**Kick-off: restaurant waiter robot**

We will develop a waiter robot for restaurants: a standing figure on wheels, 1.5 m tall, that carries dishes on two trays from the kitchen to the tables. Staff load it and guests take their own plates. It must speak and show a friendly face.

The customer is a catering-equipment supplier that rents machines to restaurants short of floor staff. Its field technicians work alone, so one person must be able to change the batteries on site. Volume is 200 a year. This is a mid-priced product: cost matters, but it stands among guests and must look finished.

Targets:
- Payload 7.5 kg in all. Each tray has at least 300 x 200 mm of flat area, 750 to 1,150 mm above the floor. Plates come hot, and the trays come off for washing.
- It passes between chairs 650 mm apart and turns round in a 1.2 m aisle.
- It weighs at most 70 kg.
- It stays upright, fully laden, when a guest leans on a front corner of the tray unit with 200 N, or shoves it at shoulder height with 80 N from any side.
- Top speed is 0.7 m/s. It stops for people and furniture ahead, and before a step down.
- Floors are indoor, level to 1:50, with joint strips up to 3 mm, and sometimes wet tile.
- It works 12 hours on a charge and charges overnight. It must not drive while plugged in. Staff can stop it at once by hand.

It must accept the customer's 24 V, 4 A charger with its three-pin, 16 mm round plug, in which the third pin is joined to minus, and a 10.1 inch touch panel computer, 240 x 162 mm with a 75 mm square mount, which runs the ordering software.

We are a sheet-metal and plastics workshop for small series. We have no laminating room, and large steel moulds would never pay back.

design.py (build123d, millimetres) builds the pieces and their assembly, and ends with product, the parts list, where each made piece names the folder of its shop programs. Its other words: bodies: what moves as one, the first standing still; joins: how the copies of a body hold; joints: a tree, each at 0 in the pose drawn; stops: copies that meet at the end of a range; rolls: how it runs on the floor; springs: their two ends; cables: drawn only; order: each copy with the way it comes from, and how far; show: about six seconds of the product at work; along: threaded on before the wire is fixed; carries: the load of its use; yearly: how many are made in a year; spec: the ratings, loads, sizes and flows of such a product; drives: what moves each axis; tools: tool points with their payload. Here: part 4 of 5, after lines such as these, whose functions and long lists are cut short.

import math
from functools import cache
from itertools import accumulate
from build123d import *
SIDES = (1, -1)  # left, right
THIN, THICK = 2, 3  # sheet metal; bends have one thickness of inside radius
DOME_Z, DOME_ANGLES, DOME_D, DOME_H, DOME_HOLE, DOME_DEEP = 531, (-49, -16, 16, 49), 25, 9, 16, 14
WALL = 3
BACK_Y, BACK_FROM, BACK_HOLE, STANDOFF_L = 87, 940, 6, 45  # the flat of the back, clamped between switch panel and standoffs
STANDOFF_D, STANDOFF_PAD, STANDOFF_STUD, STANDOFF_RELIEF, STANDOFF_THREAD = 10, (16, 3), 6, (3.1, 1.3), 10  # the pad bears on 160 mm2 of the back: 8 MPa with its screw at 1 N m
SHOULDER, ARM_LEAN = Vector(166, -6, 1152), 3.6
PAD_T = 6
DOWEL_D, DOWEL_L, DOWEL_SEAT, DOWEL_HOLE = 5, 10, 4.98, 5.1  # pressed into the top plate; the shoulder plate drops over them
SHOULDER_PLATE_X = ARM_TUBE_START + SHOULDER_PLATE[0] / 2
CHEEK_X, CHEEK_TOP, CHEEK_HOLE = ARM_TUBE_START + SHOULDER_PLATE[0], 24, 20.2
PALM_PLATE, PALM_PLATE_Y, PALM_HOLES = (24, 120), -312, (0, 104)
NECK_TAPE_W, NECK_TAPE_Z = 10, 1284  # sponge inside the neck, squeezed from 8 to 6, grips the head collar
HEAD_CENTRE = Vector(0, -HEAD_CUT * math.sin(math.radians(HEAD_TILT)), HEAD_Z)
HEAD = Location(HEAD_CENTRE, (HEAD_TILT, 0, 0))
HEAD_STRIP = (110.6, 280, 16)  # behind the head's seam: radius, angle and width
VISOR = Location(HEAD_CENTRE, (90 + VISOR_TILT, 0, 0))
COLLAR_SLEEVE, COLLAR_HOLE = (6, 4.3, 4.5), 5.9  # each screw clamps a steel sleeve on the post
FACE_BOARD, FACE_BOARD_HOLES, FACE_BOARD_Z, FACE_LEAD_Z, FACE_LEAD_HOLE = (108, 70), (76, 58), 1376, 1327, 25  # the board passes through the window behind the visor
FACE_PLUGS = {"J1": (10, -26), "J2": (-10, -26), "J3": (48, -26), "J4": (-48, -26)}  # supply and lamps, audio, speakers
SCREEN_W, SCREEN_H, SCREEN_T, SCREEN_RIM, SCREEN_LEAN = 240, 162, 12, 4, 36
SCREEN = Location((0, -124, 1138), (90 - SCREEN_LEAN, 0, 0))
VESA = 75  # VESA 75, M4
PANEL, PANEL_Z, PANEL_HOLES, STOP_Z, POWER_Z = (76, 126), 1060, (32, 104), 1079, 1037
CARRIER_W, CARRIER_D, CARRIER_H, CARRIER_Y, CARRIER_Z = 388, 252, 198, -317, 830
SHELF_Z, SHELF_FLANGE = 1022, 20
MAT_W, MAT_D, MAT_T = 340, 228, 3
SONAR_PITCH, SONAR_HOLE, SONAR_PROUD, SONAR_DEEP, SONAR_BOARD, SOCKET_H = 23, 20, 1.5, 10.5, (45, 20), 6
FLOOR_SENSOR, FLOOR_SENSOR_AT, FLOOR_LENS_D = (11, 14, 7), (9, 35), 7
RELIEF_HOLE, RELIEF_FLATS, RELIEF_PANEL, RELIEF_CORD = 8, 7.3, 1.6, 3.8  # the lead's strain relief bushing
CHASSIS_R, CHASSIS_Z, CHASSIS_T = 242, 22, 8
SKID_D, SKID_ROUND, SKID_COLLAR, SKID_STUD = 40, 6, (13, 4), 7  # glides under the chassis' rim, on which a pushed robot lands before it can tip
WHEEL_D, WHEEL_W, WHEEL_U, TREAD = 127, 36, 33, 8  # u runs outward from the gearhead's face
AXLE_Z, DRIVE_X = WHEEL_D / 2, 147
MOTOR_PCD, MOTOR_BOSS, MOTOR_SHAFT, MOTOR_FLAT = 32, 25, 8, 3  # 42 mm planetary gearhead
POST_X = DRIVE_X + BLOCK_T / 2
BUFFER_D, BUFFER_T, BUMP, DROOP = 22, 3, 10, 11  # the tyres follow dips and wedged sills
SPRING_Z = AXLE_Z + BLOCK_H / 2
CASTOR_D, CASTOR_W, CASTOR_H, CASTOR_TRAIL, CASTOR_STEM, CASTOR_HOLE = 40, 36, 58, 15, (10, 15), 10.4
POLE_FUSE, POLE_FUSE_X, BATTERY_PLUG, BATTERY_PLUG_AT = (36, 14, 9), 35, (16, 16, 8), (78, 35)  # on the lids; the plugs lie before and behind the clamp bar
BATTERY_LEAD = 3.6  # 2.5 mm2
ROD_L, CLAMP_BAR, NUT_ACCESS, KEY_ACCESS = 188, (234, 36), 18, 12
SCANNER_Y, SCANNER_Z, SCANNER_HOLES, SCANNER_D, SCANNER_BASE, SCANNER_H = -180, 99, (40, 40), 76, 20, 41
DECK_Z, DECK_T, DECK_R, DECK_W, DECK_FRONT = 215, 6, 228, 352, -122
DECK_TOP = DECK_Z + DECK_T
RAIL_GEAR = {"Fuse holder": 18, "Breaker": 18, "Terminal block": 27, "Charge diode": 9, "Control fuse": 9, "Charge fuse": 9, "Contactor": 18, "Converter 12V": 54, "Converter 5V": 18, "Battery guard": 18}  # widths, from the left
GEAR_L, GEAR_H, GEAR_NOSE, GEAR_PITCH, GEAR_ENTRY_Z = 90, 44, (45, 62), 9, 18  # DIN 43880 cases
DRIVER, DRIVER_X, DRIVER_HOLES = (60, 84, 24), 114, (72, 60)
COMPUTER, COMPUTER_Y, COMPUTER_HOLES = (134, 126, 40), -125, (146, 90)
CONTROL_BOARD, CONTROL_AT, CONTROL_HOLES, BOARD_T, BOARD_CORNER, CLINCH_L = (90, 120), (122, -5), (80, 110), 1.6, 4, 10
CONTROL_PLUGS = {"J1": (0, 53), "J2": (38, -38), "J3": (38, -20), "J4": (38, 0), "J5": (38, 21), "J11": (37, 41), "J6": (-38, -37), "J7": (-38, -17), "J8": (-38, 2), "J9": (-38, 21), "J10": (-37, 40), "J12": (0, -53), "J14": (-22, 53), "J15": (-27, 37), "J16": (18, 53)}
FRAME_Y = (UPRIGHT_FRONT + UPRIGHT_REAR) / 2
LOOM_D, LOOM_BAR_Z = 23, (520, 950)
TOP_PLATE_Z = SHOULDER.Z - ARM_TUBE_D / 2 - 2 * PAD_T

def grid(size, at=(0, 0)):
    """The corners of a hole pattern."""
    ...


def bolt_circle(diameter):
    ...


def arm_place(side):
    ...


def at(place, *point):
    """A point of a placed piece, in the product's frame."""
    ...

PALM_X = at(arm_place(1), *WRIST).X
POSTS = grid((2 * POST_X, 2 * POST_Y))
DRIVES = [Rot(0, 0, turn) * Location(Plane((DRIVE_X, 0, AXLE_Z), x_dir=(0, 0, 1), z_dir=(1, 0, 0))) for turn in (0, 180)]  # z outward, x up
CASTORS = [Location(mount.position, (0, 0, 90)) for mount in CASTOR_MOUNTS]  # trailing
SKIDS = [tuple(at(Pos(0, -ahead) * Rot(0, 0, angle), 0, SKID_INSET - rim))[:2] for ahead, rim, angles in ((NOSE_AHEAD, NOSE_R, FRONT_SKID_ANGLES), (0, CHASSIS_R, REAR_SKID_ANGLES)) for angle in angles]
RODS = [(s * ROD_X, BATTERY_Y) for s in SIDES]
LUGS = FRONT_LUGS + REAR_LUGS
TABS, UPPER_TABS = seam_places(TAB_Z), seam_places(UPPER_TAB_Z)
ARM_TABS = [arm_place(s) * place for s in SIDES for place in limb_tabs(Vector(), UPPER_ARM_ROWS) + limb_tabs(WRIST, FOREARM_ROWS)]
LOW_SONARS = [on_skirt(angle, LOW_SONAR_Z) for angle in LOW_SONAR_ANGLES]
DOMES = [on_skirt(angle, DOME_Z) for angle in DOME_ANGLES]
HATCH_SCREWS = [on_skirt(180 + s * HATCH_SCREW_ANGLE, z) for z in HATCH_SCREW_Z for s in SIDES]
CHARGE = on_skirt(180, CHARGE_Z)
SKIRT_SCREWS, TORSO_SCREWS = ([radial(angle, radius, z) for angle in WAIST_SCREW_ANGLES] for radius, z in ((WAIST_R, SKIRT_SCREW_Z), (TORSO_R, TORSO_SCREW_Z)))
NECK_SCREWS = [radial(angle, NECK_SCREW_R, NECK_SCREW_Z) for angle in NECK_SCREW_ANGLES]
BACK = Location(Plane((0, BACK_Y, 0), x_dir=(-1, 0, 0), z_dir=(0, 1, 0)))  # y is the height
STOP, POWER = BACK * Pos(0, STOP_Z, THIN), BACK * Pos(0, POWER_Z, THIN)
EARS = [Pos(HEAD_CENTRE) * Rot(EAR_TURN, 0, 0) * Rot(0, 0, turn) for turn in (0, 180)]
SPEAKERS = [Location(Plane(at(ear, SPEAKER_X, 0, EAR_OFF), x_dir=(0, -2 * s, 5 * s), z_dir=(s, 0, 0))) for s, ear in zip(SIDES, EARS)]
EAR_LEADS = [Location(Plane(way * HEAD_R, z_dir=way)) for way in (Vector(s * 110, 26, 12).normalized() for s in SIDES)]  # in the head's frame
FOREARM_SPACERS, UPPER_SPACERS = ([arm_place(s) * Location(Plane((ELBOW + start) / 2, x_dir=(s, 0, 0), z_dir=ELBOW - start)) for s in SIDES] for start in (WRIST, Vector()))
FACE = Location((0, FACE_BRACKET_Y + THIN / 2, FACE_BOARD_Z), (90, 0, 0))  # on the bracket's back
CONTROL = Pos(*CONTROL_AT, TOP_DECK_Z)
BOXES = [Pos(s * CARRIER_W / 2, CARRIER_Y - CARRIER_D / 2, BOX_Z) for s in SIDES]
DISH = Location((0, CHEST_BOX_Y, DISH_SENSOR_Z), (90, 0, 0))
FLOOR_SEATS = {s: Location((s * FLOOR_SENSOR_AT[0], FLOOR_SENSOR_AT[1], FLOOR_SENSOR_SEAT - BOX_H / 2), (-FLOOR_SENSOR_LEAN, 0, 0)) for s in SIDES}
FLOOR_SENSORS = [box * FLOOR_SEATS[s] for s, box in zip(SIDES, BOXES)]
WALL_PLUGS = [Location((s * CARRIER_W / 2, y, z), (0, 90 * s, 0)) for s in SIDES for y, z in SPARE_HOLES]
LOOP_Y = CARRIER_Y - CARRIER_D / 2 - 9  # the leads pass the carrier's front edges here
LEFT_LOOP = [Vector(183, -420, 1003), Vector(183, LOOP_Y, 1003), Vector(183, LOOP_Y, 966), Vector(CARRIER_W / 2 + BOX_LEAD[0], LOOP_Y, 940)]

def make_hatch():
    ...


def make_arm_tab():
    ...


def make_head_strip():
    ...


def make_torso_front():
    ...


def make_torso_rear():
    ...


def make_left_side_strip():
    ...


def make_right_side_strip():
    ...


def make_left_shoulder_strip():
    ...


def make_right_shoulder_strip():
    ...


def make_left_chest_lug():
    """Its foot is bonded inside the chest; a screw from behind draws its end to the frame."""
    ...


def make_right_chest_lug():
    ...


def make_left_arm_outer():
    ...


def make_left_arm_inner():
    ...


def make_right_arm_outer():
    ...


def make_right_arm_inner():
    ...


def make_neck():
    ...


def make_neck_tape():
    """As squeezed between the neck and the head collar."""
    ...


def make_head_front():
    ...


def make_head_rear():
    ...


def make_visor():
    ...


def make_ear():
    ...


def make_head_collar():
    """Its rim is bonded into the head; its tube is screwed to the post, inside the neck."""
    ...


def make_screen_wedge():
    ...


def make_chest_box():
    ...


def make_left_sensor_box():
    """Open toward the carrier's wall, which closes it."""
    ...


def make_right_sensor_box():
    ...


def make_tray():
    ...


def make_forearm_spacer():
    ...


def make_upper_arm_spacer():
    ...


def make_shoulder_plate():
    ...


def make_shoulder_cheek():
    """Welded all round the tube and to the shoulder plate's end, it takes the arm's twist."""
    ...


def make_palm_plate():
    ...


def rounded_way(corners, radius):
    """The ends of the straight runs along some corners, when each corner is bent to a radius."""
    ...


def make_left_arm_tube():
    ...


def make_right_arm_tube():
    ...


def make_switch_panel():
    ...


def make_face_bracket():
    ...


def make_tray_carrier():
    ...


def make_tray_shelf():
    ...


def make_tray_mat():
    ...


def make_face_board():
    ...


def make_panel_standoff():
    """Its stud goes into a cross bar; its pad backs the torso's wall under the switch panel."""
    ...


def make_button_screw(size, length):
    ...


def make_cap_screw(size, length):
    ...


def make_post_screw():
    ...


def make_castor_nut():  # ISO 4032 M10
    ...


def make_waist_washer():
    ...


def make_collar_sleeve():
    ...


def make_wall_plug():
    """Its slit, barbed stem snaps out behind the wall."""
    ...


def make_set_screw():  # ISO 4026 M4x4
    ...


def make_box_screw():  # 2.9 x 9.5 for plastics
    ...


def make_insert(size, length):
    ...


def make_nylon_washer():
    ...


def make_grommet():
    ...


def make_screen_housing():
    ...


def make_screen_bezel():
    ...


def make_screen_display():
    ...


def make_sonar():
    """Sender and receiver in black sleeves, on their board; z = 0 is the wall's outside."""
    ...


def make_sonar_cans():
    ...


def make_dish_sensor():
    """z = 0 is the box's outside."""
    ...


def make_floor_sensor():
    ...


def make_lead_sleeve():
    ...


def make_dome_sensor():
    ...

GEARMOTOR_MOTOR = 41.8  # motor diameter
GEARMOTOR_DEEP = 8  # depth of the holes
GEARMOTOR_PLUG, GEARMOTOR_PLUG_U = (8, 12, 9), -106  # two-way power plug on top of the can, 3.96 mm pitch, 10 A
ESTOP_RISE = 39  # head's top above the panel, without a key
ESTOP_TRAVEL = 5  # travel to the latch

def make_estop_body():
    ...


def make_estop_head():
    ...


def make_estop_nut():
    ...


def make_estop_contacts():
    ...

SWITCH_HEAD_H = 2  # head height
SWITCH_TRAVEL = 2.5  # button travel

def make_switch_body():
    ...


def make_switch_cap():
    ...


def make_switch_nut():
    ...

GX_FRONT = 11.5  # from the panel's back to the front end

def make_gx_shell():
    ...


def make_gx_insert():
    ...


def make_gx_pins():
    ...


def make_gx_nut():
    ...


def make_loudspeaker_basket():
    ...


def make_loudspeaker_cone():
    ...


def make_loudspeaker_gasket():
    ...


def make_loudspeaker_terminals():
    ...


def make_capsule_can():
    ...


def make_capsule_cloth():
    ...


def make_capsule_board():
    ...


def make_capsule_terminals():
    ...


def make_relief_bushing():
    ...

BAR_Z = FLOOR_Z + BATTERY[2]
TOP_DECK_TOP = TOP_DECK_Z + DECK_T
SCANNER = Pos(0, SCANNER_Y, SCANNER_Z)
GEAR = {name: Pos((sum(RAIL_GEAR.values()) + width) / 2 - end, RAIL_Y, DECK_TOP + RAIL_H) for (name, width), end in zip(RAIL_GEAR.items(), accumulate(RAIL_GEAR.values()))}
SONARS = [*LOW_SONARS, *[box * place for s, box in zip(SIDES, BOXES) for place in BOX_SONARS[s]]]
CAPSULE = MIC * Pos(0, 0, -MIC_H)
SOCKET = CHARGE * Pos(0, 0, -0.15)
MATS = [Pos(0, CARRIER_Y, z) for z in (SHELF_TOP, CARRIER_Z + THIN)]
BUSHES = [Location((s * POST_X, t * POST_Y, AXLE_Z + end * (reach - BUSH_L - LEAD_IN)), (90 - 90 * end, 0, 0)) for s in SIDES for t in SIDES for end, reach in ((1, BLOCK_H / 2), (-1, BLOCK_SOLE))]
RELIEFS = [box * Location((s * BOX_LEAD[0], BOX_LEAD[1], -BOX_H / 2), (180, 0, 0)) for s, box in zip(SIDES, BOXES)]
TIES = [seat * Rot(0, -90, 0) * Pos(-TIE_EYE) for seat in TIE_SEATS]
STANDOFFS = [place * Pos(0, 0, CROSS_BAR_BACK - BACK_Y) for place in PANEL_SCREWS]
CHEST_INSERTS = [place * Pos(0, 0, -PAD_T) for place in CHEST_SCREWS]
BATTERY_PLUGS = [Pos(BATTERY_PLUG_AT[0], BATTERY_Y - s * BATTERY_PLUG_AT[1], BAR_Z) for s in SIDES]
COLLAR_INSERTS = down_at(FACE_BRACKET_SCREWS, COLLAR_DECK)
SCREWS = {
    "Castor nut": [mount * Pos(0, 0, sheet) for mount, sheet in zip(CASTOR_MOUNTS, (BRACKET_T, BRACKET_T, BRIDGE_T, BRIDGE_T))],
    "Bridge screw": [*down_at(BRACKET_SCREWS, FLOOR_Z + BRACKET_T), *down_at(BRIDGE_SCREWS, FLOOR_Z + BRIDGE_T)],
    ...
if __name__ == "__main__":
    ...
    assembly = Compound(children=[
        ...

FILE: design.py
        *[place * make_waist_washer() for place in SKIRT_SCREWS],  # Waist washer
        *[place * make_sonar() for place in SONARS],  # Sonar
        *[place * make_sonar_cans() for place in SONARS],  # Sonar cans
        *[place * make_dome_sensor() for place in DOMES],  # Dome sensor
        Location((0, 0, 0)) * make_hatch(),  # Hatch-1
        *[place * Pos(0, 0, WALL) * make_nylon_washer() for place in HATCH_SCREWS],  # Hatch washer
        SOCKET * make_gx_shell(),  # Charge socket shell-1
        SOCKET * make_gx_insert(),  # Charge socket insert-1
        SOCKET * make_gx_pins(),  # Charge socket pins-1
        CHARGE * Pos(0, 0, WALL - THIN) * make_gx_nut(),  # Charge socket nut-1
        *[Pos(s * SHOULDER_PLATE_X, SHOULDER.Y, TOP_PLATE_Z + PAD_T) * make_shoulder_plate() for s in SIDES],  # Shoulder plate
        *[Location(Plane((s * CHEEK_X, SHOULDER.Y, SHOULDER.Z), x_dir=(0, s, 0), z_dir=(s, 0, 0))) * make_shoulder_cheek() for s in SIDES],  # Shoulder cheek
        Location((0, 0, 0)) * make_left_arm_tube(),  # Left arm tube-1
        Location((0, 0, 0)) * make_right_arm_tube(),  # Right arm tube-1
        *[Pos(s * PALM_X, PALM_PLATE_Y, SHELF_Z - PAD_T) * make_palm_plate() for s in SIDES],  # Palm plate
        *[place * make_forearm_spacer() for place in FOREARM_SPACERS],  # Forearm spacer
        *[place * make_upper_arm_spacer() for place in UPPER_SPACERS],  # Upper arm spacer
        arm_place(1) * make_left_arm_inner(),  # Left arm inner-1
        arm_place(1) * make_left_arm_outer(),  # Left arm outer-1
        arm_place(-1) * make_right_arm_inner(),  # Right arm inner-1
        arm_place(-1) * make_right_arm_outer(),  # Right arm outer-1
        *[place * make_arm_tab() for place in ARM_TABS],  # Arm tab
        Location((0, 0, 0)) * make_torso_front(),  # Torso front-1
        Location((0, 0, 0)) * make_torso_rear(),  # Torso rear-1
        Location((0, 0, 0)) * make_left_side_strip(),  # Left side strip-1
        Location((0, 0, 0)) * make_right_side_strip(),  # Right side strip-1
        Location((0, 0, 0)) * make_left_shoulder_strip(),  # Left shoulder strip-1
        Location((0, 0, 0)) * make_right_shoulder_strip(),  # Right shoulder strip-1
        Location((0, 0, 0)) * make_left_chest_lug(),  # Left chest lug-1
        Location((0, 0, 0)) * make_right_chest_lug(),  # Right chest lug-1
        *[place * make_insert(4, 7) for place in CHEST_INSERTS],  # Chest insert
        SCREEN * make_screen_wedge(),  # Screen wedge-1
        SCREEN * make_screen_housing(),  # Screen housing-1
        SCREEN * make_screen_bezel(),  # Screen bezel-1
        SCREEN * make_screen_display(),  # Screen display-1
        Location((0, 0, 0)) * make_chest_box(),  # Chest box-1
        DISH * make_dish_sensor(),  # Dish sensor-1
        CAPSULE * make_capsule_can(),  # Microphone can-1
        CAPSULE * make_capsule_cloth(),  # Microphone cloth-1
        CAPSULE * make_capsule_board(),  # Microphone board-1
        CAPSULE * make_capsule_terminals(),  # Microphone terminals-1
        *[place * make_panel_standoff() for place in STANDOFFS],  # Panel standoff
        BACK * Pos(0, PANEL_Z) * make_switch_panel(),  # Switch panel-1
        STOP * make_estop_body(),  # Stop button body-1
        STOP * make_estop_head(),  # Stop button head-1
        STOP * make_estop_nut(),  # Stop button nut-1
        STOP * make_estop_contacts(),  # Stop button contacts-1
        POWER * make_switch_body(),  # Power switch body-1
        POWER * make_switch_cap(),  # Power switch button-1
        POWER * make_switch_nut(),  # Power switch nut-1
        Location((0, 0, 0)) * make_neck(),  # Neck-1
        Location((0, 0, NECK_TAPE_Z)) * make_neck_tape(),  # Neck tape-1
        Location((0, 0, 0)) * make_head_collar(),  # Head collar-1
        *[place * Pos(0, 0, -COLLAR_SLEEVE[2]) * make_collar_sleeve() for place in NECK_SCREWS],  # Collar sleeve
        *[place * make_insert(4, 4) for place in COLLAR_INSERTS],  # Collar insert
        Location((0, 0, 0)) * make_face_bracket(),  # Face bracket-1
        FACE * Pos(0, FACE_LEAD_Z - FACE_BOARD_Z, THIN / 2) * make_grommet(),  # Grommet-1
        FACE * Pos(0, 0, CLINCH_L) * make_face_board(),  # Face board-1
        HEAD * make_head_front(),  # Head front-1
        HEAD * make_head_rear(),  # Head rear-1
        HEAD * Pos(0, 0, HEAD_STRIP[0]) * make_head_strip(),  # Head strip-1
        VISOR * make_visor(),  # Visor-1
        *[place * make_ear() for place in EARS],  # Ear
        *[place * make_loudspeaker_basket() for place in SPEAKERS],  # Speaker basket
        *[place * make_loudspeaker_cone() for place in SPEAKERS],  # Speaker cone
        *[place * make_loudspeaker_gasket() for place in SPEAKERS],  # Speaker gasket
        *[place * make_loudspeaker_terminals() for place in SPEAKERS],  # Speaker terminals
        Location((0, CARRIER_Y, 0)) * make_tray_carrier(),  # Tray carrier-1
        Location((0, CARRIER_Y, 0)) * make_tray_shelf(),  # Tray shelf-1
        *[place * make_wall_plug() for place in WALL_PLUGS],  # Wall plug
        BOXES[0] * make_left_sensor_box(),  # Left sensor box-1
        BOXES[1] * make_right_sensor_box(),  # Right sensor box-1
        *[place * make_relief_bushing() for place in RELIEFS],  # Relief bushing
        *[place * make_floor_sensor() for place in FLOOR_SENSORS],  # Floor sensor
        Location((0, 0, 0)) * make_lead_sleeve(),  # Lead sleeve-1
        *[place * make_tray_mat() for place in MATS],  # Tray mat
        *[place * Pos(0, 0, MAT_T) * make_tray() for place in MATS],  # Tray
        *[place * make_castor_nut() for place in SCREWS["Castor nut"]],  # Castor nut
        *[place * make_button_screw(5, 12) for place in SCREWS["Bridge screw"]],  # Bridge screw
        *[place * make_button_screw(5, 10) for place in SCREWS["Chassis screw"]],  # Chassis screw
        *[place * make_button_screw(3, 8) for place in SCREWS["Scanner screw"]],  # Scanner screw
        *[place * make_cap_screw(4, 12) for place in SCREWS["Motor screw"]],  # Motor screw
        *[place * make_cap_screw(5, 16) for place in SCREWS["Housing screw"]],  # Housing screw
        *[place * make_button_screw(5, 12) for place in SCREWS["Wheel screw"]],  # Wheel screw
        *[place * make_set_screw() for place in SCREWS["Set screw"]],  # Set screw
        *[place * make_post_screw() for place in SCREWS["Post screw"]],  # Post screw
        *[place * make_button_screw(6, 16) for place in SCREWS["Pillar screw"]],  # Pillar screw
        *[place * make_cap_screw(6, 12) for place in SCREWS["Foot screw"]],  # Foot screw
        *[place * make_button_screw(4, 8) for place in SCREWS["Module screw"]],  # Module screw
        *[place * make_button_screw(4, 6) for place in SCREWS["Rail screw"]],  # Rail screw
        *[place * make_button_screw(3, 8) for place in SCREWS["Resistor screw"]],  # Resistor screw
        *[place * make_button_screw(4, 8) for place in SCREWS["Tie screw"]],  # Tie screw
        *[place * make_button_screw(3, 6) for place in SCREWS["Board screw"]],  # Board screw
        *[place * make_cap_screw(5, 16) for place in SCREWS["Lug bolt"]],  # Lug bolt
        *[place * make_cap_screw(5, 8) for place in SCREWS["Lug stop"]],  # Lug stop
        *[place * make_button_screw(4, 10) for place in SCREWS["Hatch screw"]],  # Hatch screw
        *[place * make_cap_screw(5, 12) for place in SCREWS["Arm screw"]],  # Arm screw
        *[place * make_button_screw(4, 12) for place in SCREWS["Waist screw"]],  # Waist screw
        *[place * make_button_screw(4, 12) for place in SCREWS["Chest screw"]],  # Chest screw
        *[place * make_button_screw(4, 12) for place in SCREWS["Panel screw"]],  # Panel screw
        *[place * make_button_screw(4, 8) for place in SCREWS["Screen screw"]],  # Screen screw
        *[place * make_button_screw(4, 6) for place in SCREWS["Bracket screw"]],  # Bracket screw
        *[place * make_button_screw(4, 10) for place in SCREWS["Neck screw"]],  # Neck screw
        *[place * make_button_screw(5, 8) for place in SCREWS["Palm screw"]],  # Palm screw
        *[place * make_box_screw() for place in SCREWS["Box screw"]],  # Box screw
    ])


# ---------------------------------------------------------------- the product

WHITE, RED, BLACK = "#f1efec paint", "#b3141f paint", "black plastic"
X, Y, Z = Vector(1, 0, 0), Vector(0, 1, 0), Vector(0, 0, 1)
HANDS = list(zip(("left", "right"), SIDES, (1, 2)))  # name, side, number of its copies


def xyz(vector):
    return [round(value, 4) for value in vector]


def axis_of(place):
    return at(place, 0, 0, 1) - place.position


def copies(piece, first, count=1):
    return [f"{piece}-{first + k}" for k in range(count)]


def each(number, *pieces):
    return [f"{piece}-{number}" for piece in pieces]


def made(material, finish, *pieces, **more):
    return {piece: {"folder": piece.lower().replace(" ", "_"), "material": material, "finish": finish, **more} for piece in pieces}


def bought(name, material, finish, grams, *threads, **more):
    return {"bought": name, "material": material, "finish": finish, "grams": grams, **({"threads": list(threads)} if threads else {}), **more}


def thread(size, pitch, start, end, point=(0, 0), male=False):
    return {"male": male, "d": size, "pitch": pitch, "from": xyz((*point, start)), "to": xyz((*point, end))}


GEARMOTOR = "planetary gear motor 42 mm, 24 V, 130 rpm, 2.7 N m at 104 rpm, 6 N m peak, with a 10 A power plug and an encoder plug"
CASTOR = "steel twin-wheel swivel castor 40, polyurethane treads on ball bearings, stem M10 x 15, 60 kg"
WHEEL = "drive wheel 127 x 36, polyurethane tread, 20 mm pilot, 4 holes on 34"
LIDAR = "laser scanner 360 degrees, 15 m, 5 V 2.5 W, USB, with its own motor"
TOUCH_PANEL = "10.1 inch touch panel computer, ARM, 12 V 8 W, VESA 75"
SONAR = "ultrasonic range sensor module 5 V 0.1 W, bus in and out"
ESTOP = "emergency stop button 22 mm, 40 mm head, twist release, 2 NC"
SWITCH = "panel push button 19 mm, latching, flush, 5 A"
GX = "GX aviation connector, 16 mm panel socket, 3 pins, 125 V, 7 A"
SPEAKER = "small loudspeaker 40 x 5.5, 8 ohm, 1 W"
MICROPHONE = "electret microphone capsule 9.7 x 4.5, solder pads, -44 dB"
STANDARD = {
    "Castor nut": "ISO4032 M10", "Chassis screw": "ISO7380 M5x10", "Scanner screw": "ISO7380 M3x8", "Motor screw": "ISO4762 M4x12",
    "Housing screw": "ISO4762 M5x16", "Wheel screw": "ISO7380 M5x12", "Set screw": "ISO4026 M4x4", "Pillar screw": "ISO7380 M6x16",
    "Foot screw": "ISO4762 M6x12", "Module screw": "ISO7380 M4x8", "Board screw": "ISO7380 M3x6", "Lug bolt": "ISO4762 M5x16", "Lug stop": "ISO4762 M5x8",
    "Bridge screw": "ISO7380 M5x12", "Rail screw": "ISO7380 M4x6", "Resistor screw": "ISO7380 M3x8", "Tie screw": "ISO7380 M4x8", "Hatch washer": "NYLON M4",
    "Hatch screw": "ISO7380 M4x10", "Arm screw": "ISO4762 M5x12", "Waist screw": "ISO7380 M4x12", "Panel screw": "ISO7380 M4x12", "Chest screw": "ISO7380 M4x12",
    "Screen screw": "ISO7380 M4x8", "Bracket screw": "ISO7380 M4x6", "Neck screw": "ISO7380 M4x10", "Palm screw": "ISO7380 M5x8",
    "Box screw": "TAPPING 2.9x9.5", "Battery rod": f"ROD M6x{ROD_L}", "Battery nut": "ISO7040 M6", "Board standoff": f"STANDOFF M3x{CLINCH_L}",
    "Chest insert": "INSERT M4x7", "Hatch insert": "INSERT M4x7", "Collar insert": "INSERT M4x4", "Arm dowel": f"ISO2338 {DOWEL_D}x{DOWEL_L}",
    "Bearing inner ring": "BEARING 6002", "Bearing outer ring": "BEARING 6002",
}
PIECES = {
    **made("ABS", WHITE, "Skirt front", "Skirt rear", inside=BLACK),  # black sheet, painted outside
    **made("ABS", WHITE, "Hatch", "Left arm inner", "Left arm outer", "Right arm inner", "Right arm outer"),
    **made("ABS", RED, "Torso front", "Torso rear", "Head front", "Head rear"),
    **made("ABS", WHITE, "Neck", "Ear"),
    **made("ABS", RED, "Screen wedge"),
    **made("ABS", BLACK, "Head collar", "Front lug", "Rear lug", "Seam tab", "Upper tab", "Arm tab", "Head strip", "Insert pad", "Forearm spacer", "Upper arm spacer"),
    **made("PA12", WHITE, "Chest box", "Left sensor box", "Right sensor box"),
    **made("PA12", "white plastic", "Left side strip", "Right side strip", "Left shoulder strip", "Right shoulder strip", "Left chest lug", "Right chest lug"),
    **made("acrylic", "#0b0b0e plastic", "Visor"),  # smoked: the lamps shine through it
    **made("PP", "#f1efec plastic", "Tray"),  # it bears hot dishes
    **made("rubber NBR", "light grey rubber", "Tray mat"),
    **made("rubber NBR", "black rubber", "Droop buffer"),
    **made("aluminium 5052-H32", WHITE, "Tray carrier", "Tray shelf"),  # light, because they hang ahead of the castors
    **made("mild steel S235", WHITE, "Switch panel"),
    **made("aluminium 5052-H32", "black anodised aluminium", "Scanner bracket", "Face bracket", "Top deck"),
    **made("mild steel S235", "black paint", "Chassis", threads=[thread(6, 1, CHASSIS_T, 0, p) for p in [*RODS, *SKIDS]]),  # steel: one tongue of its rim may bear the whole robot, and its weight lies lowest
    **made("aluminium 6061-T6", "aluminium", "Wheel carrier", "Bearing housing"),
    **made("mild steel S235", "black paint", "Castor bracket", "Castor bridge", "Battery angle", "Battery bar", "Main deck"),
    **made("mild steel S235", "dark grey paint", "Foot plate", "Upright", "Skirt plate", "Torso plate", "Chest ear", "Top plate", "Neck post"),
    **made("mild steel S235", "dark grey paint", "Cross bar", threads=[thread(4, 0.7, PAD_T, 0, p) for p in grid((PANEL_HOLES[0], 0))]),
    **made("structural steel S355", "dark grey paint", "Shoulder plate", "Shoulder cheek", "Left arm tube", "Right arm tube", "Palm plate"),
    **made("free-cutting steel 11SMnPb30", "blackened steel", "Deck pillar", "Top pillar"),
    **made("free-cutting steel 11SMnPb30", "blackened steel", "Panel standoff", threads=[thread(4, 0.7, -STANDOFF_RELIEF[1], -STANDOFF_STUD, male=True), thread(4, 0.7, STANDOFF_L, STANDOFF_L - STANDOFF_THREAD)]),
    **made("steel C45", "blackened steel", "Axle", "Spring post"),
    **made("spring steel", "blackened spring steel", "Suspension spring"),
    **made("FR4", "green", "Control board", "Face board"),
    **{piece: {"bought": name} for piece, name in STANDARD.items()},
    "Gearbox": bought(GEARMOTOR, "steel and zinc", "steel", 350, *[thread(4, 0.7, 0, -GEARMOTOR_DEEP, p) for p in bolt_circle(MOTOR_PCD)]),
    "Motor": bought(GEARMOTOR, "zinc steel", "grey zinc steel", 352),
    "Motor shaft": bought(GEARMOTOR, "steel C45", "steel", 11.8),
    "Guide bush": bought("sintered bronze bush 12 x 16 x 12", "sintered bronze SINT-A50, oil-soaked", "bronze, brass-coloured", 6.97),
    "Shaft circlip": bought("shaft circlip DIN 471 15 x 1, groove 14.3 x 1.1", "spring steel", "blackened spring steel", 0.718, flexible=True),
    "Bore circlip": bought("bore circlip DIN 472 32 x 1.2, groove 33.7 x 1.3", "spring steel", "blackened spring steel", 2.277, flexible=True),
    "Wheel rim": bought(WHEEL, "aluminium", "aluminium", 240),
    "Tyre": bought(WHEEL, "polyurethane rubber", "dark grey rubber", 120),
    "Castor mount": bought(CASTOR, "zinc steel", "zinc steel", 43, thread(10, 1.5, 0, CASTOR_STEM[1], male=True)),
    "Castor hood": bought(CASTOR, "zinc steel", "zinc steel", 97),
    "Castor left wheel": bought(CASTOR, "polyurethane on an aluminium core", "dark grey rubber", 32),
    "Castor right wheel": bought(CASTOR, "polyurethane on an aluminium core", "dark grey rubber", 32),
    "Battery": bought("sealed lead-acid traction battery 6-DZF-22, 12 V 26 Ah at the 10 h rate, M5 terminals", "ABS and lead", BLACK, 7000),
    "Battery pad": bought("self-adhesive sponge pad 60 x 24 x 3", "foam EPDM", "black foam", 0.6),
    "Pole boot": bought("insulating boot for an M5 battery terminal", "rubber", "black rubber", 1.3, flexible=True),
    "Pole fuse": bought("closed in-line holder with mini blade fuse 25 A, 32 V", "PA6", BLACK, 7),
    "Battery plug": bought("keyed battery plug XT60, two poles, 30 A, shrouded contacts", "PA6", "yellow plastic", 4),
    "Battery socket": bought("keyed battery socket XT60, two poles, 30 A", "PA6", "yellow plastic", 4),
    "Post screw": bought("flanged button head screw ISO 7380-2 M6x16", "zinc steel", "zinc steel", 5.5, thread(6, 1, 0, -16, male=True)),
    "Waist washer": bought("heavy washer DIN 7349 M4, 12 x 1.6", "zinc steel", "zinc steel", 1.24),
    "Skirt tape": bought("self-adhesive sponge tape 8 x 2, 500 long", "foam EPDM", "black foam", 1.2, flexible=True),
    "Torso tape": bought("self-adhesive sponge tape 8 x 2, 530 long", "foam EPDM", "black foam", 1.3, flexible=True),
    "Neck tape": bought("self-adhesive sponge tape 10 x 8, 220 long", "foam EPDM", "black foam", 2.2, flexible=True),
    "Lug sleeve": bought("headed compression limiter for M5, 8 x 6 x 8, head 13 x 1", "zinc steel", "zinc steel", 2.2),
    "Collar sleeve": bought("compression limiter for M4, 6 x 4.3 x 4.5", "zinc steel", "zinc steel", 0.49),
    "Skid": bought("screw-in glide, rounded nylon base 40, 15 high with its hexagon, steel stud M6 x 7, 100 kg", "PA6", BLACK, 21, thread(6, 1, 0, SKID_STUD, male=True)),
    "Wall plug": bought("domed nylon snap plug for a 4 mm hole, 2 mm panel", "PA6", "white plastic", 0.08),
    "Lead sleeve": bought("slit corrugated cable sleeve 8, 70 long", "PP", BLACK, 1.2, flexible=True),
    "Scanner base": bought(LIDAR, "ABS", BLACK, 120, *[thread(3, 0.5, 0, 7, p) for p in grid(SCANNER_HOLES)]),
    "Scanner head": bought(LIDAR, "ABS", BLACK, 70),
    "Cable bush": bought("nylon snap bush for a 30 mm hole, 6 mm panel", "PA6", BLACK, 2),
    "Grommet": bought("rubber grommet for a 25 mm hole, 25 x 19, 2 mm panel", "rubber", "black rubber", 2.99, flexible=True),
    "Loom tie": bought("nylon mounting tie 3.6 x 150 with M4 eye, drawn round a 23 mm loom", "pa66", "natural white nylon", 0.81),
    "Relief bushing": bought("strain relief bushing, hole 8 x 7.3, round cord 3.8", "pa6", BLACK, 0.54),
    "Motor driver": bought("DC motor driver 24 V 10 A with encoder input, speed loop and current limit", "aluminium", "black anodised aluminium", 160),
    "Rail": bought("top-hat rail EN 60715 35 x 7.5, 220 long", "zinc steel", "zinc steel", 77),
    "Fuse holder": bought("rail fuse holder with 10 x 38 fuse 20 A", "PA6", "light grey plastic", 65),
    "Breaker": bought("DC circuit breaker 16 A, one pole", "PA6", "white plastic", 115),
    "Terminal block": bought("rail distribution terminal block, two poles, 32 A", "PA6", "grey plastic", 85),
    "Charge diode": bought("rail diode terminal, Schottky 60 V 10 A", "PA6", "grey plastic", 25),
    "Control fuse": bought("rail fuse terminal with 5 x 20 fuse 5 A", "PA6", BLACK, 25),
    "Charge fuse": bought("rail fuse terminal with 5 x 20 fuse 6.3 A", "PA6", BLACK, 25),
    "Contactor": bought("rail contactor 20 A DC, 1 NO and 2 NC mirror contacts, coil 24 V 2 W", "PA6", "light grey plastic", 135),
    "Brake resistor": bought("aluminium-housed resistor 6.8 ohm 25 W", "aluminium", "gold anodised aluminium", 14),
    "Converter 12V": bought("rail DC converter 24 V to 12 V 5 A", "PC", "dark grey plastic", 215),
    "Converter 5V": bought("rail DC converter 24 V to 5 V 3 A", "PC", "dark grey plastic", 70),
    "Battery guard": bought("rail low-voltage disconnect 24 V 6 A, latching: on at each power-up over 22.5 V, off after 10 s under 22 V", "PC", "dark grey plastic", 60),
    "Computer": bought("fanless x86 computer 12 V 12 W, 4 GB, 32 GB SSD", "aluminium", "black anodised aluminium", 900),
    "Radio": bought("wireless network module 12 V 2 W with aerial", "aluminium", "dark grey paint", 150),
    "Sonar": bought(SONAR, "ABS", BLACK, 10),
    "Sonar cans": bought(SONAR, "aluminium", "aluminium", 1.4),
    "Dome sensor": bought("infrared proximity sensor 5 V 0.1 W, 25 mm dome, bus in and out", "PC", "#e8a4b4 plastic", 7),
    "Dish sensor": bought("infrared range sensor 5 V 0.1 W, 5 degree beam, bus in", "ABS", BLACK, 7),
    "Floor sensor": bought("laser time-of-flight sensor 5 V 0.1 W, 2 m, 3 degree beam, bus in", "ABS", BLACK, 2),
    "Screen housing": bought(TOUCH_PANEL, "aluminium", "#dcdad6 paint", 520, *[thread(4, 0.7, -SCREEN_T, 6 - SCREEN_T, p) for p in grid((VESA, VESA))]),
    "Screen bezel": bought(TOUCH_PANEL, "glass", "#08080a plastic", 40),
    "Screen display": bought(TOUCH_PANEL, "TFT panel, plastic frame", "#2c3c48 plastic", 140),
    "Stop button body": bought(ESTOP, "pa6", BLACK, 14, thread(22, 1.5, -13, -0.5, male=True)),
    "Stop button head": bought(ESTOP, "pa6", "red plastic", 14),
    "Stop button nut": bought(ESTOP, "pa6", "grey plastic", 4, thread(22, 1.5, -8, -2)),
    "Stop button contacts": bought(ESTOP, "pa6", "grey plastic", 28),
    "Power switch body": bought(SWITCH, "stainless steel 304", "stainless steel", 21.6, thread(19, 1, 0, -16, male=True)),
    "Power switch button": bought(SWITCH, "stainless steel 304", "stainless steel", 3.6),
    "Power switch nut": bought(SWITCH, "nickel brass", "nickel", 4.2, thread(19, 1, -2, -5)),
    "Charge socket shell": bought(GX, "zinc alloy, nickel plated", "nickel", 9.6, thread(16, 1, 0, GX_FRONT, male=True)),
    "Charge socket insert": bought(GX, "phenolic", BLACK, 1.2),
    "Charge socket pins": bought(GX, "brass, silver plated", "brass", 1.36),
    "Charge socket nut": bought(GX, "brass, nickel plated", "nickel", 1.4, thread(16, 1, 2, 4)),
    "Speaker basket": bought(SPEAKER, "zinc steel", "zinc steel", 10.3),
    "Speaker cone": bought(SPEAKER, "paper or polyester film", "black", 0.32, flexible=True),
    "Speaker gasket": bought(SPEAKER, "grey board", "grey", 0.18),
    "Speaker terminals": bought(SPEAKER, "epoxy board with solder pads", "green", 0.074),
    "Microphone can": bought(MICROPHONE, "aluminium", "aluminium", 0.39),
    "Microphone cloth": bought(MICROPHONE, "polyester cloth", "black", 0.0025),
    "Microphone board": bought(MICROPHONE, "glass epoxy board", "green", 0.195),
    "Microphone terminals": bought(MICROPHONE, "tinned copper", "tin", 0.007),
}


def joined(kind, piece, others):
    return [[other, piece, kind] for other in others]


LUG_COPIES = [*copies("Front lug", 1, 3), *copies("Rear lug", 1, 2)]
CHEST_STRIPS = each(1, "Left side strip", "Right side strip", "Left shoulder strip", "Right shoulder strip")
CHEST_LUGS = each(1, "Left chest lug", "Right chest lug")
SONAR_SEATS = [*["Skirt front-1"] * 3, *["Left sensor box-1"] * 2, *["Right sensor box-1"] * 2]
JOINS = [
    *[join for piece in each(1, "Foot plate", "Skirt plate", "Torso plate", "Top plate") for join in joined("weld", piece, copies("Upright", 1, 4))],  # MIG fillets
    *[join for bar in copies("Cross bar", 1, 4) for join in joined("weld", bar, copies("Upright", 3, 2))],
    ["Neck post-1", "Top plate-1", "weld"],
    *[[ear, upright, "weld"] for ear, upright in zip(copies("Chest ear", 1, 2), copies("Upright", 1, 2))],
    *joined("press", "Top plate-1", copies("Arm dowel", 1, 4)),
    ["Skirt tape-1", "Skirt plate-1", "glue"],
    ["Torso tape-1", "Torso plate-1", "glue"],
    ["Tray shelf-1", "Tray carrier-1", "weld"],  # spot welds through both flanges
    *joined("glue", "Chassis-1", copies("Droop buffer", 1, 4)),
    *[[bush, plate, "snap"] for bush, plate in zip(copies("Cable bush", 1, 5), each(1, *["Main deck"] * 3, "Top deck", "Top plate"))],
    ["Grommet-1", "Face bracket-1", "snap"],
    *joined("press", "Top deck-1", copies("Board standoff", 1, 4)),  # self-clinching: the plate flows into a groove under the head
    *joined("press", "Face bracket-1", copies("Board standoff", 5, 4)),
    *joined("snap", "Rail-1", each(1, *RAIL_GEAR)),
    *joined("glue", "Skirt front-1", [*copies("Front lug", 1, 3), *copies("Seam tab", 1, 4), *copies("Upper tab", 1, 2)]),  # methacrylate adhesive between ABS pieces
    *joined("glue", "Skirt rear-1", [*copies("Rear lug", 1, 2), *copies("Seam tab", 5, 4), *copies("Upper tab", 3, 2), *copies("Insert pad", 1, 4)]),
    *joined("press", "Skirt rear-1", copies("Hatch insert", 1, 4)),  # all inserts and sleeves are knurled and melted in
    *[[*each(n, "Hatch insert", "Insert pad"), "press"] for n in range(1, 5)],
    *[[insert, lug, "press"] for insert, lug in zip(copies("Chest insert", 1, 2), CHEST_LUGS)],
    *joined("press", "Head collar-1", [*copies("Collar insert", 1, 2), *copies("Collar sleeve", 1, 2)]),
    *[[sleeve, lug, "press"] for sleeve, lug in zip(copies("Lug sleeve", 1, 4), LUG_COPIES[1:])],
    *[["Neck-1", half, "rests"] for half in each(1, "Torso front", "Torso rear")],
    ["Neck tape-1", "Neck-1", "glue"],
    *joined("snap", "Tray carrier-1", copies("Wall plug", 1, len(WALL_PLUGS))),
    *joined("glue", "Skirt front-1", copies("Dome sensor", 1, 4)),  # sensors are set in hot melt, and push out when warmed
    *[[sonar, seat, "glue"] for sonar, seat in zip(copies("Sonar", 1, 7), SONAR_SEATS)],
    *joined("glue", "Chest box-1", each(1, "Microphone can", "Dish sensor")),
    *joined("glue", "Torso front-1", [*each(1, "Screen wedge", "Chest box"), *CHEST_STRIPS, *CHEST_LUGS]),
    *joined("glue", "Screen housing-1", each(1, "Screen bezel", "Screen display")),  # bonded by the screen's maker
    *joined("press", "Charge socket insert-1", each(1, "Charge socket shell", "Charge socket pins")),  # by the socket's maker
    *joined("glue", "Head front-1", each(1, "Head rear", "Head strip", "Head collar")),
    *joined("glue", "Head rear-1", ["Head collar-1", "Head strip-1", *copies("Ear", 1, 2)]),
    ["Visor-1", "Head front-1", "glue"],  # double-sided tape, which peels off for the face board
    ["Tray mat-1", "Tray shelf-1", "glue"],
    ["Tray mat-2", "Tray carrier-1", "glue"],
    *[join for n in (1, 2) for join in joined("glue", f"Battery-{n}", each(n, "Pole fuse", "Battery plug"))],  # double-sided tape
    *[join for n in (1, 2) for join in joined("press", f"Battery-{n}", copies("Pole boot", 2 * n - 1, 2))],
    *[[*each(n, "Battery socket", "Battery plug"), "press"] for n in (1, 2)],
    *[[*each(n, "Battery pad", "Battery angle"), "glue"] for n in range(1, 5)],
]
BODIES = {"frame": ["Chassis-1"], "scanner head": ["Scanner head-1"], "stop button": ["Stop button head-1"], "power button": ["Power switch button-1"]}
JOINTS = [
    {"name": "scanner", "type": "hinge", "on": "frame", "moves": "scanner head", "at": xyz(SCANNER.position), "axis": xyz(Z)},
    {"name": "stop", "type": "slide", "on": "frame", "moves": "stop button", "at": xyz(at(STOP, 0, 0, ESTOP_RISE)), "axis": xyz(-Y), "range": [0, ESTOP_TRAVEL]},
    {"name": "power", "type": "slide", "on": "frame", "moves": "power button", "at": xyz(at(POWER, 0, 0, SWITCH_HEAD_H)), "axis": xyz(-Y), "range": [0, SWITCH_TRAVEL]},
]
MOTORS = [{"joint": "scanner", "by": ["Scanner base-1", "Scanner head-1"], "rated": 0.005, "peak": 0.01, "speed": 3600}]
ROLLING, STOPS, SPRINGS = [], [], []

for hand, s, n in HANDS:
    suspension, wheel, four, two = f"{hand} suspension", f"{hand} wheel", 4 * n - 3, 2 * n - 1
    BODIES[suspension] = [*each(n, "Wheel carrier", "Gearbox", "Motor", "Bearing housing", "Bore circlip"), *copies("Bearing outer ring", two, 2), *[c for piece in ("Guide bush", "Motor screw", "Housing screw") for c in copies(piece, four, 4)]]
    BODIES[wheel] = [*each(n, "Axle", "Motor shaft", "Set screw", "Shaft circlip", "Wheel rim", "Tyre"), *copies("Bearing inner ring", two, 2), *copies("Wheel screw", four, 4)]
    JOINTS += [
        {"name": suspension, "type": "slide", "on": "frame", "moves": suspension, "at": [s * POST_X, 0, AXLE_Z], "axis": xyz(Z), "range": [-DROOP, BUMP]},
        {"name": wheel, "type": "hinge", "on": suspension, "moves": wheel, "at": [s * (DRIVE_X + WHEEL_U + WHEEL_W / 2), 0, AXLE_Z], "axis": xyz(X)},
    ]
    MOTORS.append({"joint": wheel, "by": each(n, "Gearbox", "Motor shaft"), "rated": 2.7, "peak": 6, "speed": 630})
    ROLLING.append([wheel, f"Tyre-{n}"])
    posts = [k + 1 for k, (x, _) in enumerate(POSTS) if x * s > 0]
    STOPS += [{"joint": suspension, "at": end, "between": [f"Wheel carrier-{n}", f"{piece}-{posts[0]}"]} for end, piece in ((-DROOP, "Droop buffer"), (BUMP, "Spring post"))]
    SPRINGS += [{"copy": f"Suspension spring-{k}", "from": [suspension, [*POSTS[k - 1], SPRING_Z]], "to": ["frame", [*POSTS[k - 1], DECK_Z]]} for k in posts]
    tube, inner, outer = each(1, *[f"{hand.title()} arm {part}" for part in ("tube", "inner", "outer")])
    JOINS += [
        *joined("press", f"Wheel carrier-{n}", copies("Guide bush", four, 4)),
        *joined("press", f"Bearing housing-{n}", copies("Bearing outer ring", two, 2)),
        *joined("press", f"Axle-{n}", copies("Bearing inner ring", two, 2)),
        *joined("weld", tube, each(n, "Shoulder plate", "Palm plate")),  # flare welds along both sides
        *joined("weld", f"Shoulder cheek-{n}", [tube, f"Shoulder plate-{n}"]),
        *[join for spacer in each(n, "Forearm spacer", "Upper arm spacer") for join in joined("glue", spacer, [tube, inner, outer])],
        *[join for tab in copies("Arm tab", 8 * n - 7, 8) for join in joined("glue", tab, [inner, outer])],
        [f"Relief bushing-{n}", f"{hand.title()} sensor box-1", "snap"],
        [f"Floor sensor-{n}", f"{hand.title()} sensor box-1", "glue"],
        [outer, inner, "glue"],
        [f"Speaker gasket-{n}", f"Ear-{n}", "glue"],
        [f"Tray-{n}", f"Tray mat-{n}", "rests"],
    ]

for n, castor in enumerate(CASTORS, 1):
    swivel = f"castor {n}"
    BODIES[swivel] = [f"Castor hood-{n}"]
    JOINTS.append({"name": swivel, "type": "hinge", "on": "frame", "moves": swivel, "at": xyz(castor.position), "axis": xyz(Z)})
    for hand, _, _ in HANDS:
        wheel = f"{swivel} {hand} wheel"
        BODIES[wheel] = [f"Castor {hand} wheel-{n}"]
        JOINTS.append({"name": wheel, "type": "hinge", "on": swivel, "moves": wheel, "at": xyz(at(castor, CASTOR_TRAIL, 0, CASTOR_D / 2 - CASTOR_H)), "axis": xyz(X)})
        ROLLING.append([wheel, *BODIES[wheel]])


def put(names, way=Z, travel=40):
    return {"put": [names] if isinstance(names, str) else names, "from": xyz(way), "travel": travel}


def lead_in(names, *moves):
    return {"put": names, "path": [xyz(move) for move in moves]}


def screw_in(piece, first=1, count=None, travel=20):
    places = SCREWS[piece][first - 1 :][:count]
    return [put(name, axis_of(place), travel) for name, place in zip(copies(piece, first, len(places)), places)]


def group(name, first, *steps):
    return {"group": name, "steps": [{"put": [first]}, *steps]}


def fit(name, way, travel, first, *steps):
    """A group that is built aside and then brought in."""
    return [group(name, first, *steps), put(f"@{name}", way, travel)]


def sonar(n):
    return each(n, "Sonar", "Sonar cans")


def castor_steps(n, seat, first_screw, screws):
    unit = each(n, "Castor mount", "Castor hood", "Castor left wheel", "Castor right wheel")
    return [*fit(f"castor {n}", Z, 80, seat, put(unit, -Z, 60), *screw_in("Castor nut", n, 1)), *screw_in("Bridge screw", first_screw, screws)]


def battery_steps(n):
    """Each battery is wired, fused and covered on the bench; no tool comes near a pole in the robot."""
    return fit(f"battery {n}", Z, 220, f"Battery-{n}", put([*each(n, "Pole fuse", "Battery plug"), *copies("Pole boot", 2 * n - 1, 2)]))


def drive_steps(hand, s, n):
    out, four = X * s, 4 * n - 3
    bearings = [put(each(k, "Bearing inner ring", "Bearing outer ring"), out) for k in (2 * n - 1, 2 * n)]
    return fit(
        f"{hand} drive", Z, 150, f"Wheel carrier-{n}",
        *[put(f"Guide bush-{k}", axis_of(BUSHES[k - 1]), 20) for k in range(four, four + 4)],
        put(each(n, "Gearbox", "Motor", "Motor shaft"), -out), *screw_in("Motor screw", four, 4),
        *fit(f"{hand} hub", out, 40, f"Bearing housing-{n}", *bearings, put(f"Bore circlip-{n}", out), put(f"Axle-{n}", out, 60), put(f"Shaft circlip-{n}", -out)),
        *screw_in("Housing screw", four, 4), put(f"Set screw-{n}"),
    )


def wheel_steps(hand, s, n):
    return [put(each(n, "Wheel rim", "Tyre"), X * s, 80), *screw_in("Wheel screw", 4 * n - 3, 4)]


def arm_steps(hand, s, n):
    tube, inner, outer = each(1, *[f"{hand.title()} arm {part}" for part in ("tube", "inner", "outer")])
    tabs = [put(f"Arm tab-{k}", X * s) for k in range(8 * n - 7, 8 * n + 1)]
    steps = [put(f"Shoulder cheek-{n}", X * -s, 80), put(f"Shoulder plate-{n}", -Z), put(f"Palm plate-{n}"), put(each(n, "Forearm spacer", "Upper arm spacer"), at(arm_place(s), -s, 0, 0) - arm_place(s).position)]
    return [*fit(f"{hand} arm", Z, 350, tube, *steps, *fit(f"{hand} arm shell", X * -s, 220, inner, *tabs), put(outer, X * s, 60)), *screw_in("Arm screw", 4 * n - 3, 4)]


def ear_steps(hand, s, n):
    return fit(f"{hand} ear", X * s, 50, f"Ear-{n}", put(each(n, "Speaker basket", "Speaker cone", "Speaker gasket", "Speaker terminals"), X * -s))

def box_steps(hand, s, n):
    steps = [lead_in(sonar(2 * n + 2), Y * 14, X * -40 * s), put(sonar(2 * n + 3), X * -s), put(f"Relief bushing-{n}", -Z), lead_in([f"Floor sensor-{n}"], axis_of(FLOOR_SEATS[s]) * 2.5, X * -30 * s), *screw_in("Box screw", 2 * n + 5, 2)]
    return [*fit(f"{hand} sensor box", X * s, 40, f"{hand.title()} sensor box-1", *steps), *screw_in("Box screw", 3 * n - 2, 3)]


def for_both(steps):
    return [step for hand in HANDS for step in steps(*hand)]


def skirt_steps(half, way, lugs, n, *steps):
    """One half with all that is bonded into it, and its screws."""
    seats = [put(LUG_COPIES[k - 1], at(LUGS[k - 1], 0, 1, 0) - LUGS[k - 1].position, 60) for k in lugs]
    tabs = [put(f"{piece}-{k}", -axis_of(places[k - 1])) for piece, places, count in (("Seam tab", TABS, 4), ("Upper tab", UPPER_TABS, 2)) for k in range(count * (n - 1) + 1, count * n + 1)]
    return [*fit(f"skirt {half}", way, 300, f"Skirt {half}-1", *steps, *seats, put(copies("Lug sleeve", 2 * n - 1, 2), Z, 20), *tabs), *screw_in("Lug bolt", 2 * n - 1, 2, 130)]


HEAD_BACK = at(HEAD, 0, 1, 0) - HEAD_CENTRE
# Service runs this order backward from the nearest cover. The hatch uncovers fuses, breaker and the rear lugs' screws. The skirt's rear half uncovers drivers,
# control board and wheels, and the batteries, which unplug and slide out to the rear once their bar and the rear angle are off. The front half, over computer
# and scanner, follows the tray unit (four screws; its leads unplug in the boxes). With tray unit and back off, the chest draws forward from under the neck
# (four screws), and the screen's and the arms' screws lie open. The visor uncovers the face board.
ORDER = [
    {"put": ["Chassis-1"]},
    *castor_steps(1, "Castor bracket-1", 1, 2), *castor_steps(2, "Castor bracket-2", 3, 2), *castor_steps(3, "Castor bridge-1", 5, 4), *castor_steps(4, "Castor bridge-2", 9, 4),
    *screw_in("Lug stop"),
    *fit("scanner", Z, 100, "Scanner bracket-1", put(each(1, "Scanner base", "Scanner head")), *screw_in("Scanner screw")),
    put(copies("Battery angle", 1, 4)), *screw_in("Chassis screw"), put(copies("Battery pad", 1, 4)),
    put(copies("Droop buffer", 1, 4)), *for_both(drive_steps),
    put(copies("Spring post", 1, 4), Z, 120), put(copies("Deck pillar", 1, 4)), *screw_in("Post screw", 1, 4), *screw_in("Pillar screw", 1, 4),
    put(copies("Skid", 1, len(SKIDS)), -Z, 20),
    put(copies("Suspension spring", 1, 4), Z, 140), put(copies("Battery rod", 1, 2)),
    *battery_steps(1), *battery_steps(2), put("Battery bar-1"), put(copies("Battery nut", 1, 2)),
    *fit("main deck", Z, 60, "Main deck-1", put(copies("Top pillar", 1, 4)), *screw_in("Pillar screw", 5, 4), put(copies("Cable bush", 1, 3))),
    *screw_in("Post screw", 5), *screw_in("Pillar screw", 9, 4),
    *for_both(wheel_steps),
    put([*copies("Motor driver", 1, 2), "Rail-1", "Brake resistor-1"]), *screw_in("Module screw", 1, 8), *screw_in("Rail screw"), *screw_in("Resistor screw"),
    *[put(name, Z, 80) for name in each(1, *RAIL_GEAR)],
    *fit(
        "welded frame", Z, 120, "Foot plate-1", put(copies("Upright", 1, 4)), put("Skirt plate-1", Z, 300), put("Torso plate-1", Z, 300), put(copies("Cross bar", 1, 4), Y),
        put(copies("Chest ear", 1, 2), -Y), put("Top plate-1"), put("Neck post-1"), put(copies("Arm dowel", 1, 4)),
        {"put": ["Skirt tape-1"], "in_place": "wound"}, {"put": ["Torso tape-1"], "in_place": "wound"},
    ),
    *screw_in("Foot screw"), put("Cable bush-5", -Z), put(copies("Loom tie", 1, 2), -Y), *screw_in("Tie screw"),
    *fit(
        "top deck", -Y, 320, "Top deck-1", put(copies("Board standoff", 1, 4), -Z), put(each(1, "Computer", "Radio") + ["Cable bush-4"]), *screw_in("Module screw", 9),
        put("Control board-1"), *screw_in("Board screw", 1, 4),
    ),
    *screw_in("Pillar screw", 13),
    put(copies("Battery socket", 1, 2), X, 20),
    *skirt_steps(
        "front", -Y, (1, 2, 3), 1,
        *[put(sonar(n), -axis_of(place)) for n, place in enumerate(LOW_SONARS, 1)], *[put(f"Dome sensor-{n}", axis_of(place)) for n, place in enumerate(DOMES, 1)],
    ),
    *skirt_steps(
        "rear", Y, (4, 5), 2,
        *[put(f"{piece}-{n}", axis_of(place) * way) for piece, way in (("Insert pad", -1), ("Hatch insert", 1)) for n, place in enumerate(HATCH_SCREWS, 1)],
    ),
    *[put(f"Waist washer-{n}", axis_of(place)) for n, place in enumerate(SKIRT_SCREWS, 1)], *screw_in("Waist screw", 1, 4),
    *for_both(arm_steps),
    put(copies("Panel standoff", 1, 4), Y),
    *fit(
        "chest", -Y, 450, "Torso front-1",
        *fit("screen", -Y, 80, "Screen wedge-1", put(each(1, "Screen housing", "Screen bezel", "Screen display"), axis_of(SCREEN)), *screw_in("Screen screw")),
        group("chest sensors", "Chest box-1", lead_in(each(1, "Microphone can", "Microphone cloth", "Microphone board", "Microphone terminals"), Z * 2, Y * 40), put("Dish sensor-1", -Y)),
        lead_in(["@chest sensors"], -Y * 15, X * 200),
        put(CHEST_STRIPS, Y), put(CHEST_LUGS, Y, 130), put(copies("Chest insert", 1, 2), Y, 70),
    ),
    *screw_in("Chest screw"),
    *fit("neck", Z, 110, "Neck-1", put("Neck tape-1", -Z, 100)),
    *fit(
        "head", Z, 80, "Head collar-1", put(copies("Collar insert", 1, 2)), *[put(f"Collar sleeve-{n}", axis_of(place), 30) for n, place in enumerate(NECK_SCREWS, 1)],
        *fit("face bracket", Z, 40, "Face bracket-1", put(copies("Board standoff", 5, 4), Y), put("Grommet-1", Y)), *screw_in("Bracket screw"),
        put("Head front-1", -HEAD_BACK, 150), put("Head strip-1", HEAD_BACK, 100), put("Head rear-1", HEAD_BACK, 150), *for_both(ear_steps),
    ),
    *screw_in("Neck screw"),
    put("Face board-1", -Y, 80), *screw_in("Board screw", 5), put("Visor-1", axis_of(VISOR), 60),
    put("Torso rear-1", Y, 150), *screw_in("Waist screw", 5),
    *fit(
        "switches", Y, 80, "Switch panel-1", put(each(1, "Stop button body", "Stop button head"), Y), put("Stop button nut-1", -Y), put("Stop button contacts-1", -Y),
        put(each(1, "Power switch body", "Power switch button"), Y, 50), put("Power switch nut-1", -Y, 50),
    ),
    *screw_in("Panel screw"),
    *fit("hatch", Y, 80, "Hatch-1", put(each(1, "Charge socket shell", "Charge socket insert", "Charge socket pins"), -axis_of(CHARGE)), put("Charge socket nut-1", axis_of(CHARGE))),
    *[put(f"Hatch washer-{n}", axis_of(place)) for n, place in enumerate(HATCH_SCREWS, 1)], *screw_in("Hatch screw"),
    *fit("tray unit", -Y, 250, "Tray carrier-1", put("Tray shelf-1"), *for_both(box_steps), *[put(f"Wall plug-{n}", axis_of(place), 10) for n, place in enumerate(WALL_PLUGS, 1)]),
    *screw_in("Palm screw"),
    {"put": ["Lead sleeve-1"], "in_place": "threaded"},
    put("Tray mat-1"), lead_in(["Tray mat-2"], Z * 10, -Y * 280), put("Tray-1"), lead_in(["Tray-2"], Z * 10, -Y * 300),
]


def cable(d, *corners, finish="black rubber", ends_on="frame"):
    """A lead along straight runs, with bends of three diameters' radius and a little more."""
    runs = rounded_way([Vector(corner) for corner in corners], 3.2 * d)
    points = [["frame", xyz(point), xyz((end - start).normalized())] for start, end in runs for point in (start, end)]
    for point in points[-2:]:
        point[0] = ends_on
    return {"d": d, "finish": finish, "through": points}


def entry(name, end, number, out):
    """A corner before one terminal of the rail gear, and the terminal; end is -1 in front and 1 behind."""
    x = (number + 0.5) * GEAR_PITCH - RAIL_GEAR[name] / 2
    return [at(GEAR[name], x, end * (GEAR_L / 2 + reach), GEAR_ENTRY_Z) for reach in (out, -2)]


def leave(*terminal):
    return entry(*terminal)[::-1]


def arch(start, end, z):
    """A lead between two terminals that rises to a height on its way."""
    first, last = leave(*start), entry(*end)
    return [*first, (first[1].X, first[1].Y, z), (last[0].X, last[0].Y, z), *last]


def plug(name, rise):
    """A plug of the control board, and a corner above it."""
    return [at(CONTROL, *CONTROL_PLUGS[name], CLINCH_L + BOARD_T + z) for z in (0, rise)]


def face_plug(name, drop):
    x, y = FACE_PLUGS[name]
    return [at(FACE, x, y - z, CLINCH_L + BOARD_T + 2) for z in (drop, 0)]


def socket(n, x, out):
    """A corner behind one of a sonar's two sockets, and the socket."""
    return [at(SONARS[n - 1], x, 0, -SONAR_DEEP - BOARD_T - SOCKET_H - z) for z in (out, 0)]


def dome_socket(n, x):
    return [at(DOMES[n - 1], x, 0, -DOME_DEEP - z) for z in (25, 0)]


def lid_lead(*corners, finish="black rubber"):
    """A lead that lies on the batteries' lids; a corner with two values is at the height of their plugs."""
    return cable(BATTERY_LEAD, *[(*corner, BAR_Z + BATTERY_PLUG[2] / 2) if len(tuple(corner)) == 2 else corner for corner in corners], finish=finish)


def on_lid(place, x, y=0):
    return tuple(at(place, x, y, 0))[:2]


def battery_way(n, y, x):
    """One of the two ways of a battery's plug (-1) or socket (3)."""
    return on_lid(BATTERY_PLUGS[n - 1], x * BATTERY_PLUG[0] / 2, y * BATTERY_PLUG[1] / 4)


def column(slot, *heights):
    """One of eight places round the loom that climbs through both ties, or the ninth in its middle."""
    return [at(Pos(TIES[0].position.X, TIES[0].position.Y) * Rot(0, 0, 45 * slot), (LOOM_D / 2 - 3) * (slot < 8), 0, z) for z in heights]


def from_board(name, slot, rise, top):
    start = plug(name, rise)
    return [*start, (62, FRAME_Y + 0.3 * (start[1].Y - FRAME_Y), start[1].Z + 25), *column(slot, start[1].Z + 70, top)]


def screen_port(x, out):
    return [at(SCREEN, x, 0, -SCREEN_T - z) for z in (out, 0)]


def computer_port(x, out=30):
    return [Vector(x, COMPUTER_Y + COMPUTER[1] / 2 + y, TOP_DECK_TOP + COMPUTER[2] / 2) for y in (out, 0)]


def driver_port(s, x, end, out):
    return [Vector(s * (DRIVER_X + x), end * (DRIVER[1] / 2 + y), DECK_TOP + 12) for y in (out, 0)]


def motor_lead(s, n):
    plug_at = [at(DRIVES[n - 1], GEARMOTOR_MOTOR / 2 - 1 + GEARMOTOR_PLUG[0] + rise, 0, GEARMOTOR_PLUG_U) for rise in (45, 0)]
    return cable(6, *driver_port(s, -8, -1, 40)[::-1], (s * 35, -101, 272), (s * 35, -101, 150), *plug_at, ends_on=f"{HANDS[n - 1][0]} suspension")


def encoder_lead(s, n):
    plug_at = [at(DRIVES[n - 1], 0, -8.4, u) for u in (-148, -133)]
    return cable(4, *driver_port(s, -22, -1, 24)[::-1], (s * 31, -88, 256), (s * 31, -88, 185), (plug_at[0].X, plug_at[0].Y, 150), *plug_at, ends_on=f"{HANDS[n - 1][0]} suspension")


def tray_lead(s, n):
    arm = [at(arm_place(s), s * x, y, z) for x, y, z in ((14, 14, -12), (15, -62, -295), (15, -268, -146), (31, -342, -149))]
    hole = RELIEFS[n - 1].position
    front = LEFT_LOOP if s > 0 else [(-184, -390, 1003), (-140, LOOP_Y + 12, 1014), (hole.X, LOOP_Y, LEFT_LOOP[-1].Z)]
    return cable(RELIEF_CORD, *from_board(f"J{6 + n}", 4 * n - 4, 14 + 8 * n, 1085), (s * 100, 13, 1118), (s * 132, 13, 1140), *arm, *front, hole - Z * 19, hole + Z * 10, socket(2 * n + 2, -6, 0)[1])


def box_links(s, n):
    """Supply and bus go on from the front sonar to the side one as two pairs, and from there to the floor sensor."""
    corner, start = socket(2 * n + 3, -6, 10)
    pairs = [wire for x in (4, 8) for wire in pair(socket(2 * n + 2, x, 0)[1], at(BOXES[n - 1], s * 7, 27, x), socket(2 * n + 3, x, 0)[1])]
    return [*pairs, cable(3, start, corner, (corner.X, *tuple(at(FLOOR_SENSORS[n - 1], 0, -5, FLOOR_SENSOR[2]))[1:]))]


def pair(*corners):
    """A red and a black wire, side by side."""
    return [cable(1.2, *[Vector(corner) + (s * 0.9, 0, s * 0.6) for corner in corners], finish=finish) for s, finish in zip(SIDES, ("red rubber", "black rubber"))]


def speaker_leads(s, n):
    corner, start = face_plug(f"J{2 + n}", 22)
    return pair(start, corner, (s * 58, -50, 1335), *[at(HEAD * EAR_LEADS[n - 1], 0, 0, z) for z in (-25, 6)])


# Supply rails and what hangs on them:
#   24 V, 16 A: two 12 V 26 Ah batteries, each with a 25 A fuse at its plus pole and a plug; the sockets put them in series, and lead through the 20 A fuse
#     and the 16 A breaker to the terminal block.
#   Charging, 4 A: socket, diode, 6.3 A fuse, block; the diode keeps the socket's pins dead.
#   Charging interlock: the charger's plug bridges the socket's third pin to its minus pin, whether the charger is on or not. That pin leads to J16, where two diodes
#     hold the contactor's transistor and the drivers' enable low, so the robot can't drive until the plug is out.
#   24 V drive, 15 A at peak: block, contactor, both 10 A drivers. From each, a lead of 2 x 1 mm2 runs to its motor's 10 A plug (3.3 A rated, 7.3 A limit),
#     and a four-core signal lead to the encoder. When the contactor drops, a closed contact lays the resistor across the drivers, and the motors brake
#     through their diodes; that contact can't close while the main one sticks.
#     With the 2 A of the switched rail the peak is 17 A, 6% over the breaker's 16 A; it lasts only for a moment, which breaker and 20 A fuse bear.
#   24 V switched, 2 A: block, 5 A fuse, power switch, battery guard, and from there both converters and the control board's J14. The guard closes at each switch-on
#     over 22.5 V, which a pack with a tenth of its charge still gives; after 10 s under 22 V it cuts all three, and stays open until the switch is worked again.
#   12 V, 5 A: converter to computer, which feeds the screen, the radio and, by USB, the scanner and its motor.
#   5 V, 3 A: converter to control board, which feeds seven sonars, four domes, the dish sensor, both floor sensors and the face board with both speakers.
#   Stop circuit, two channels in leads of their own. The first, 0.1 A: J14, a resettable fuse, one closed contact of the stop button (J10), the contactor's coil (J11)
#     and the board's transistor, in series. The second: the button's other contact (J15) carries both drivers' enable. The board compares the two, and reads the
#     contactor's second mirror contact before each start.
# The control board commands the drivers and talks to the computer; the screen has the microphone and the sound output.
# Its 24 V plugs are JST VH with two, three and four ways, and fit none of its XH and PH sockets; only leads with the same pins share a size.
# The robot drives forward only and turns on the spot. It stops when either floor sensor loses the floor, 480 ahead of the front castors:
#   from its top speed of 0.7 m/s, 0.1 s of delay and braking at 1 m/s2 take 315.
# It is for level floors (1:50 at most, strips to 3 mm) and has no holding brake; ramps and stairs are barred in its map.
# Strips are marked there too: it waits short of each until the way across is free, and if stopped at one, it turns off and returns with a run-up.
# A cable of several cores is drawn to one of its terminals; the skirt's sensors, the chest and the hatch have plugs and slack in their leads
PLUS = "red rubber"
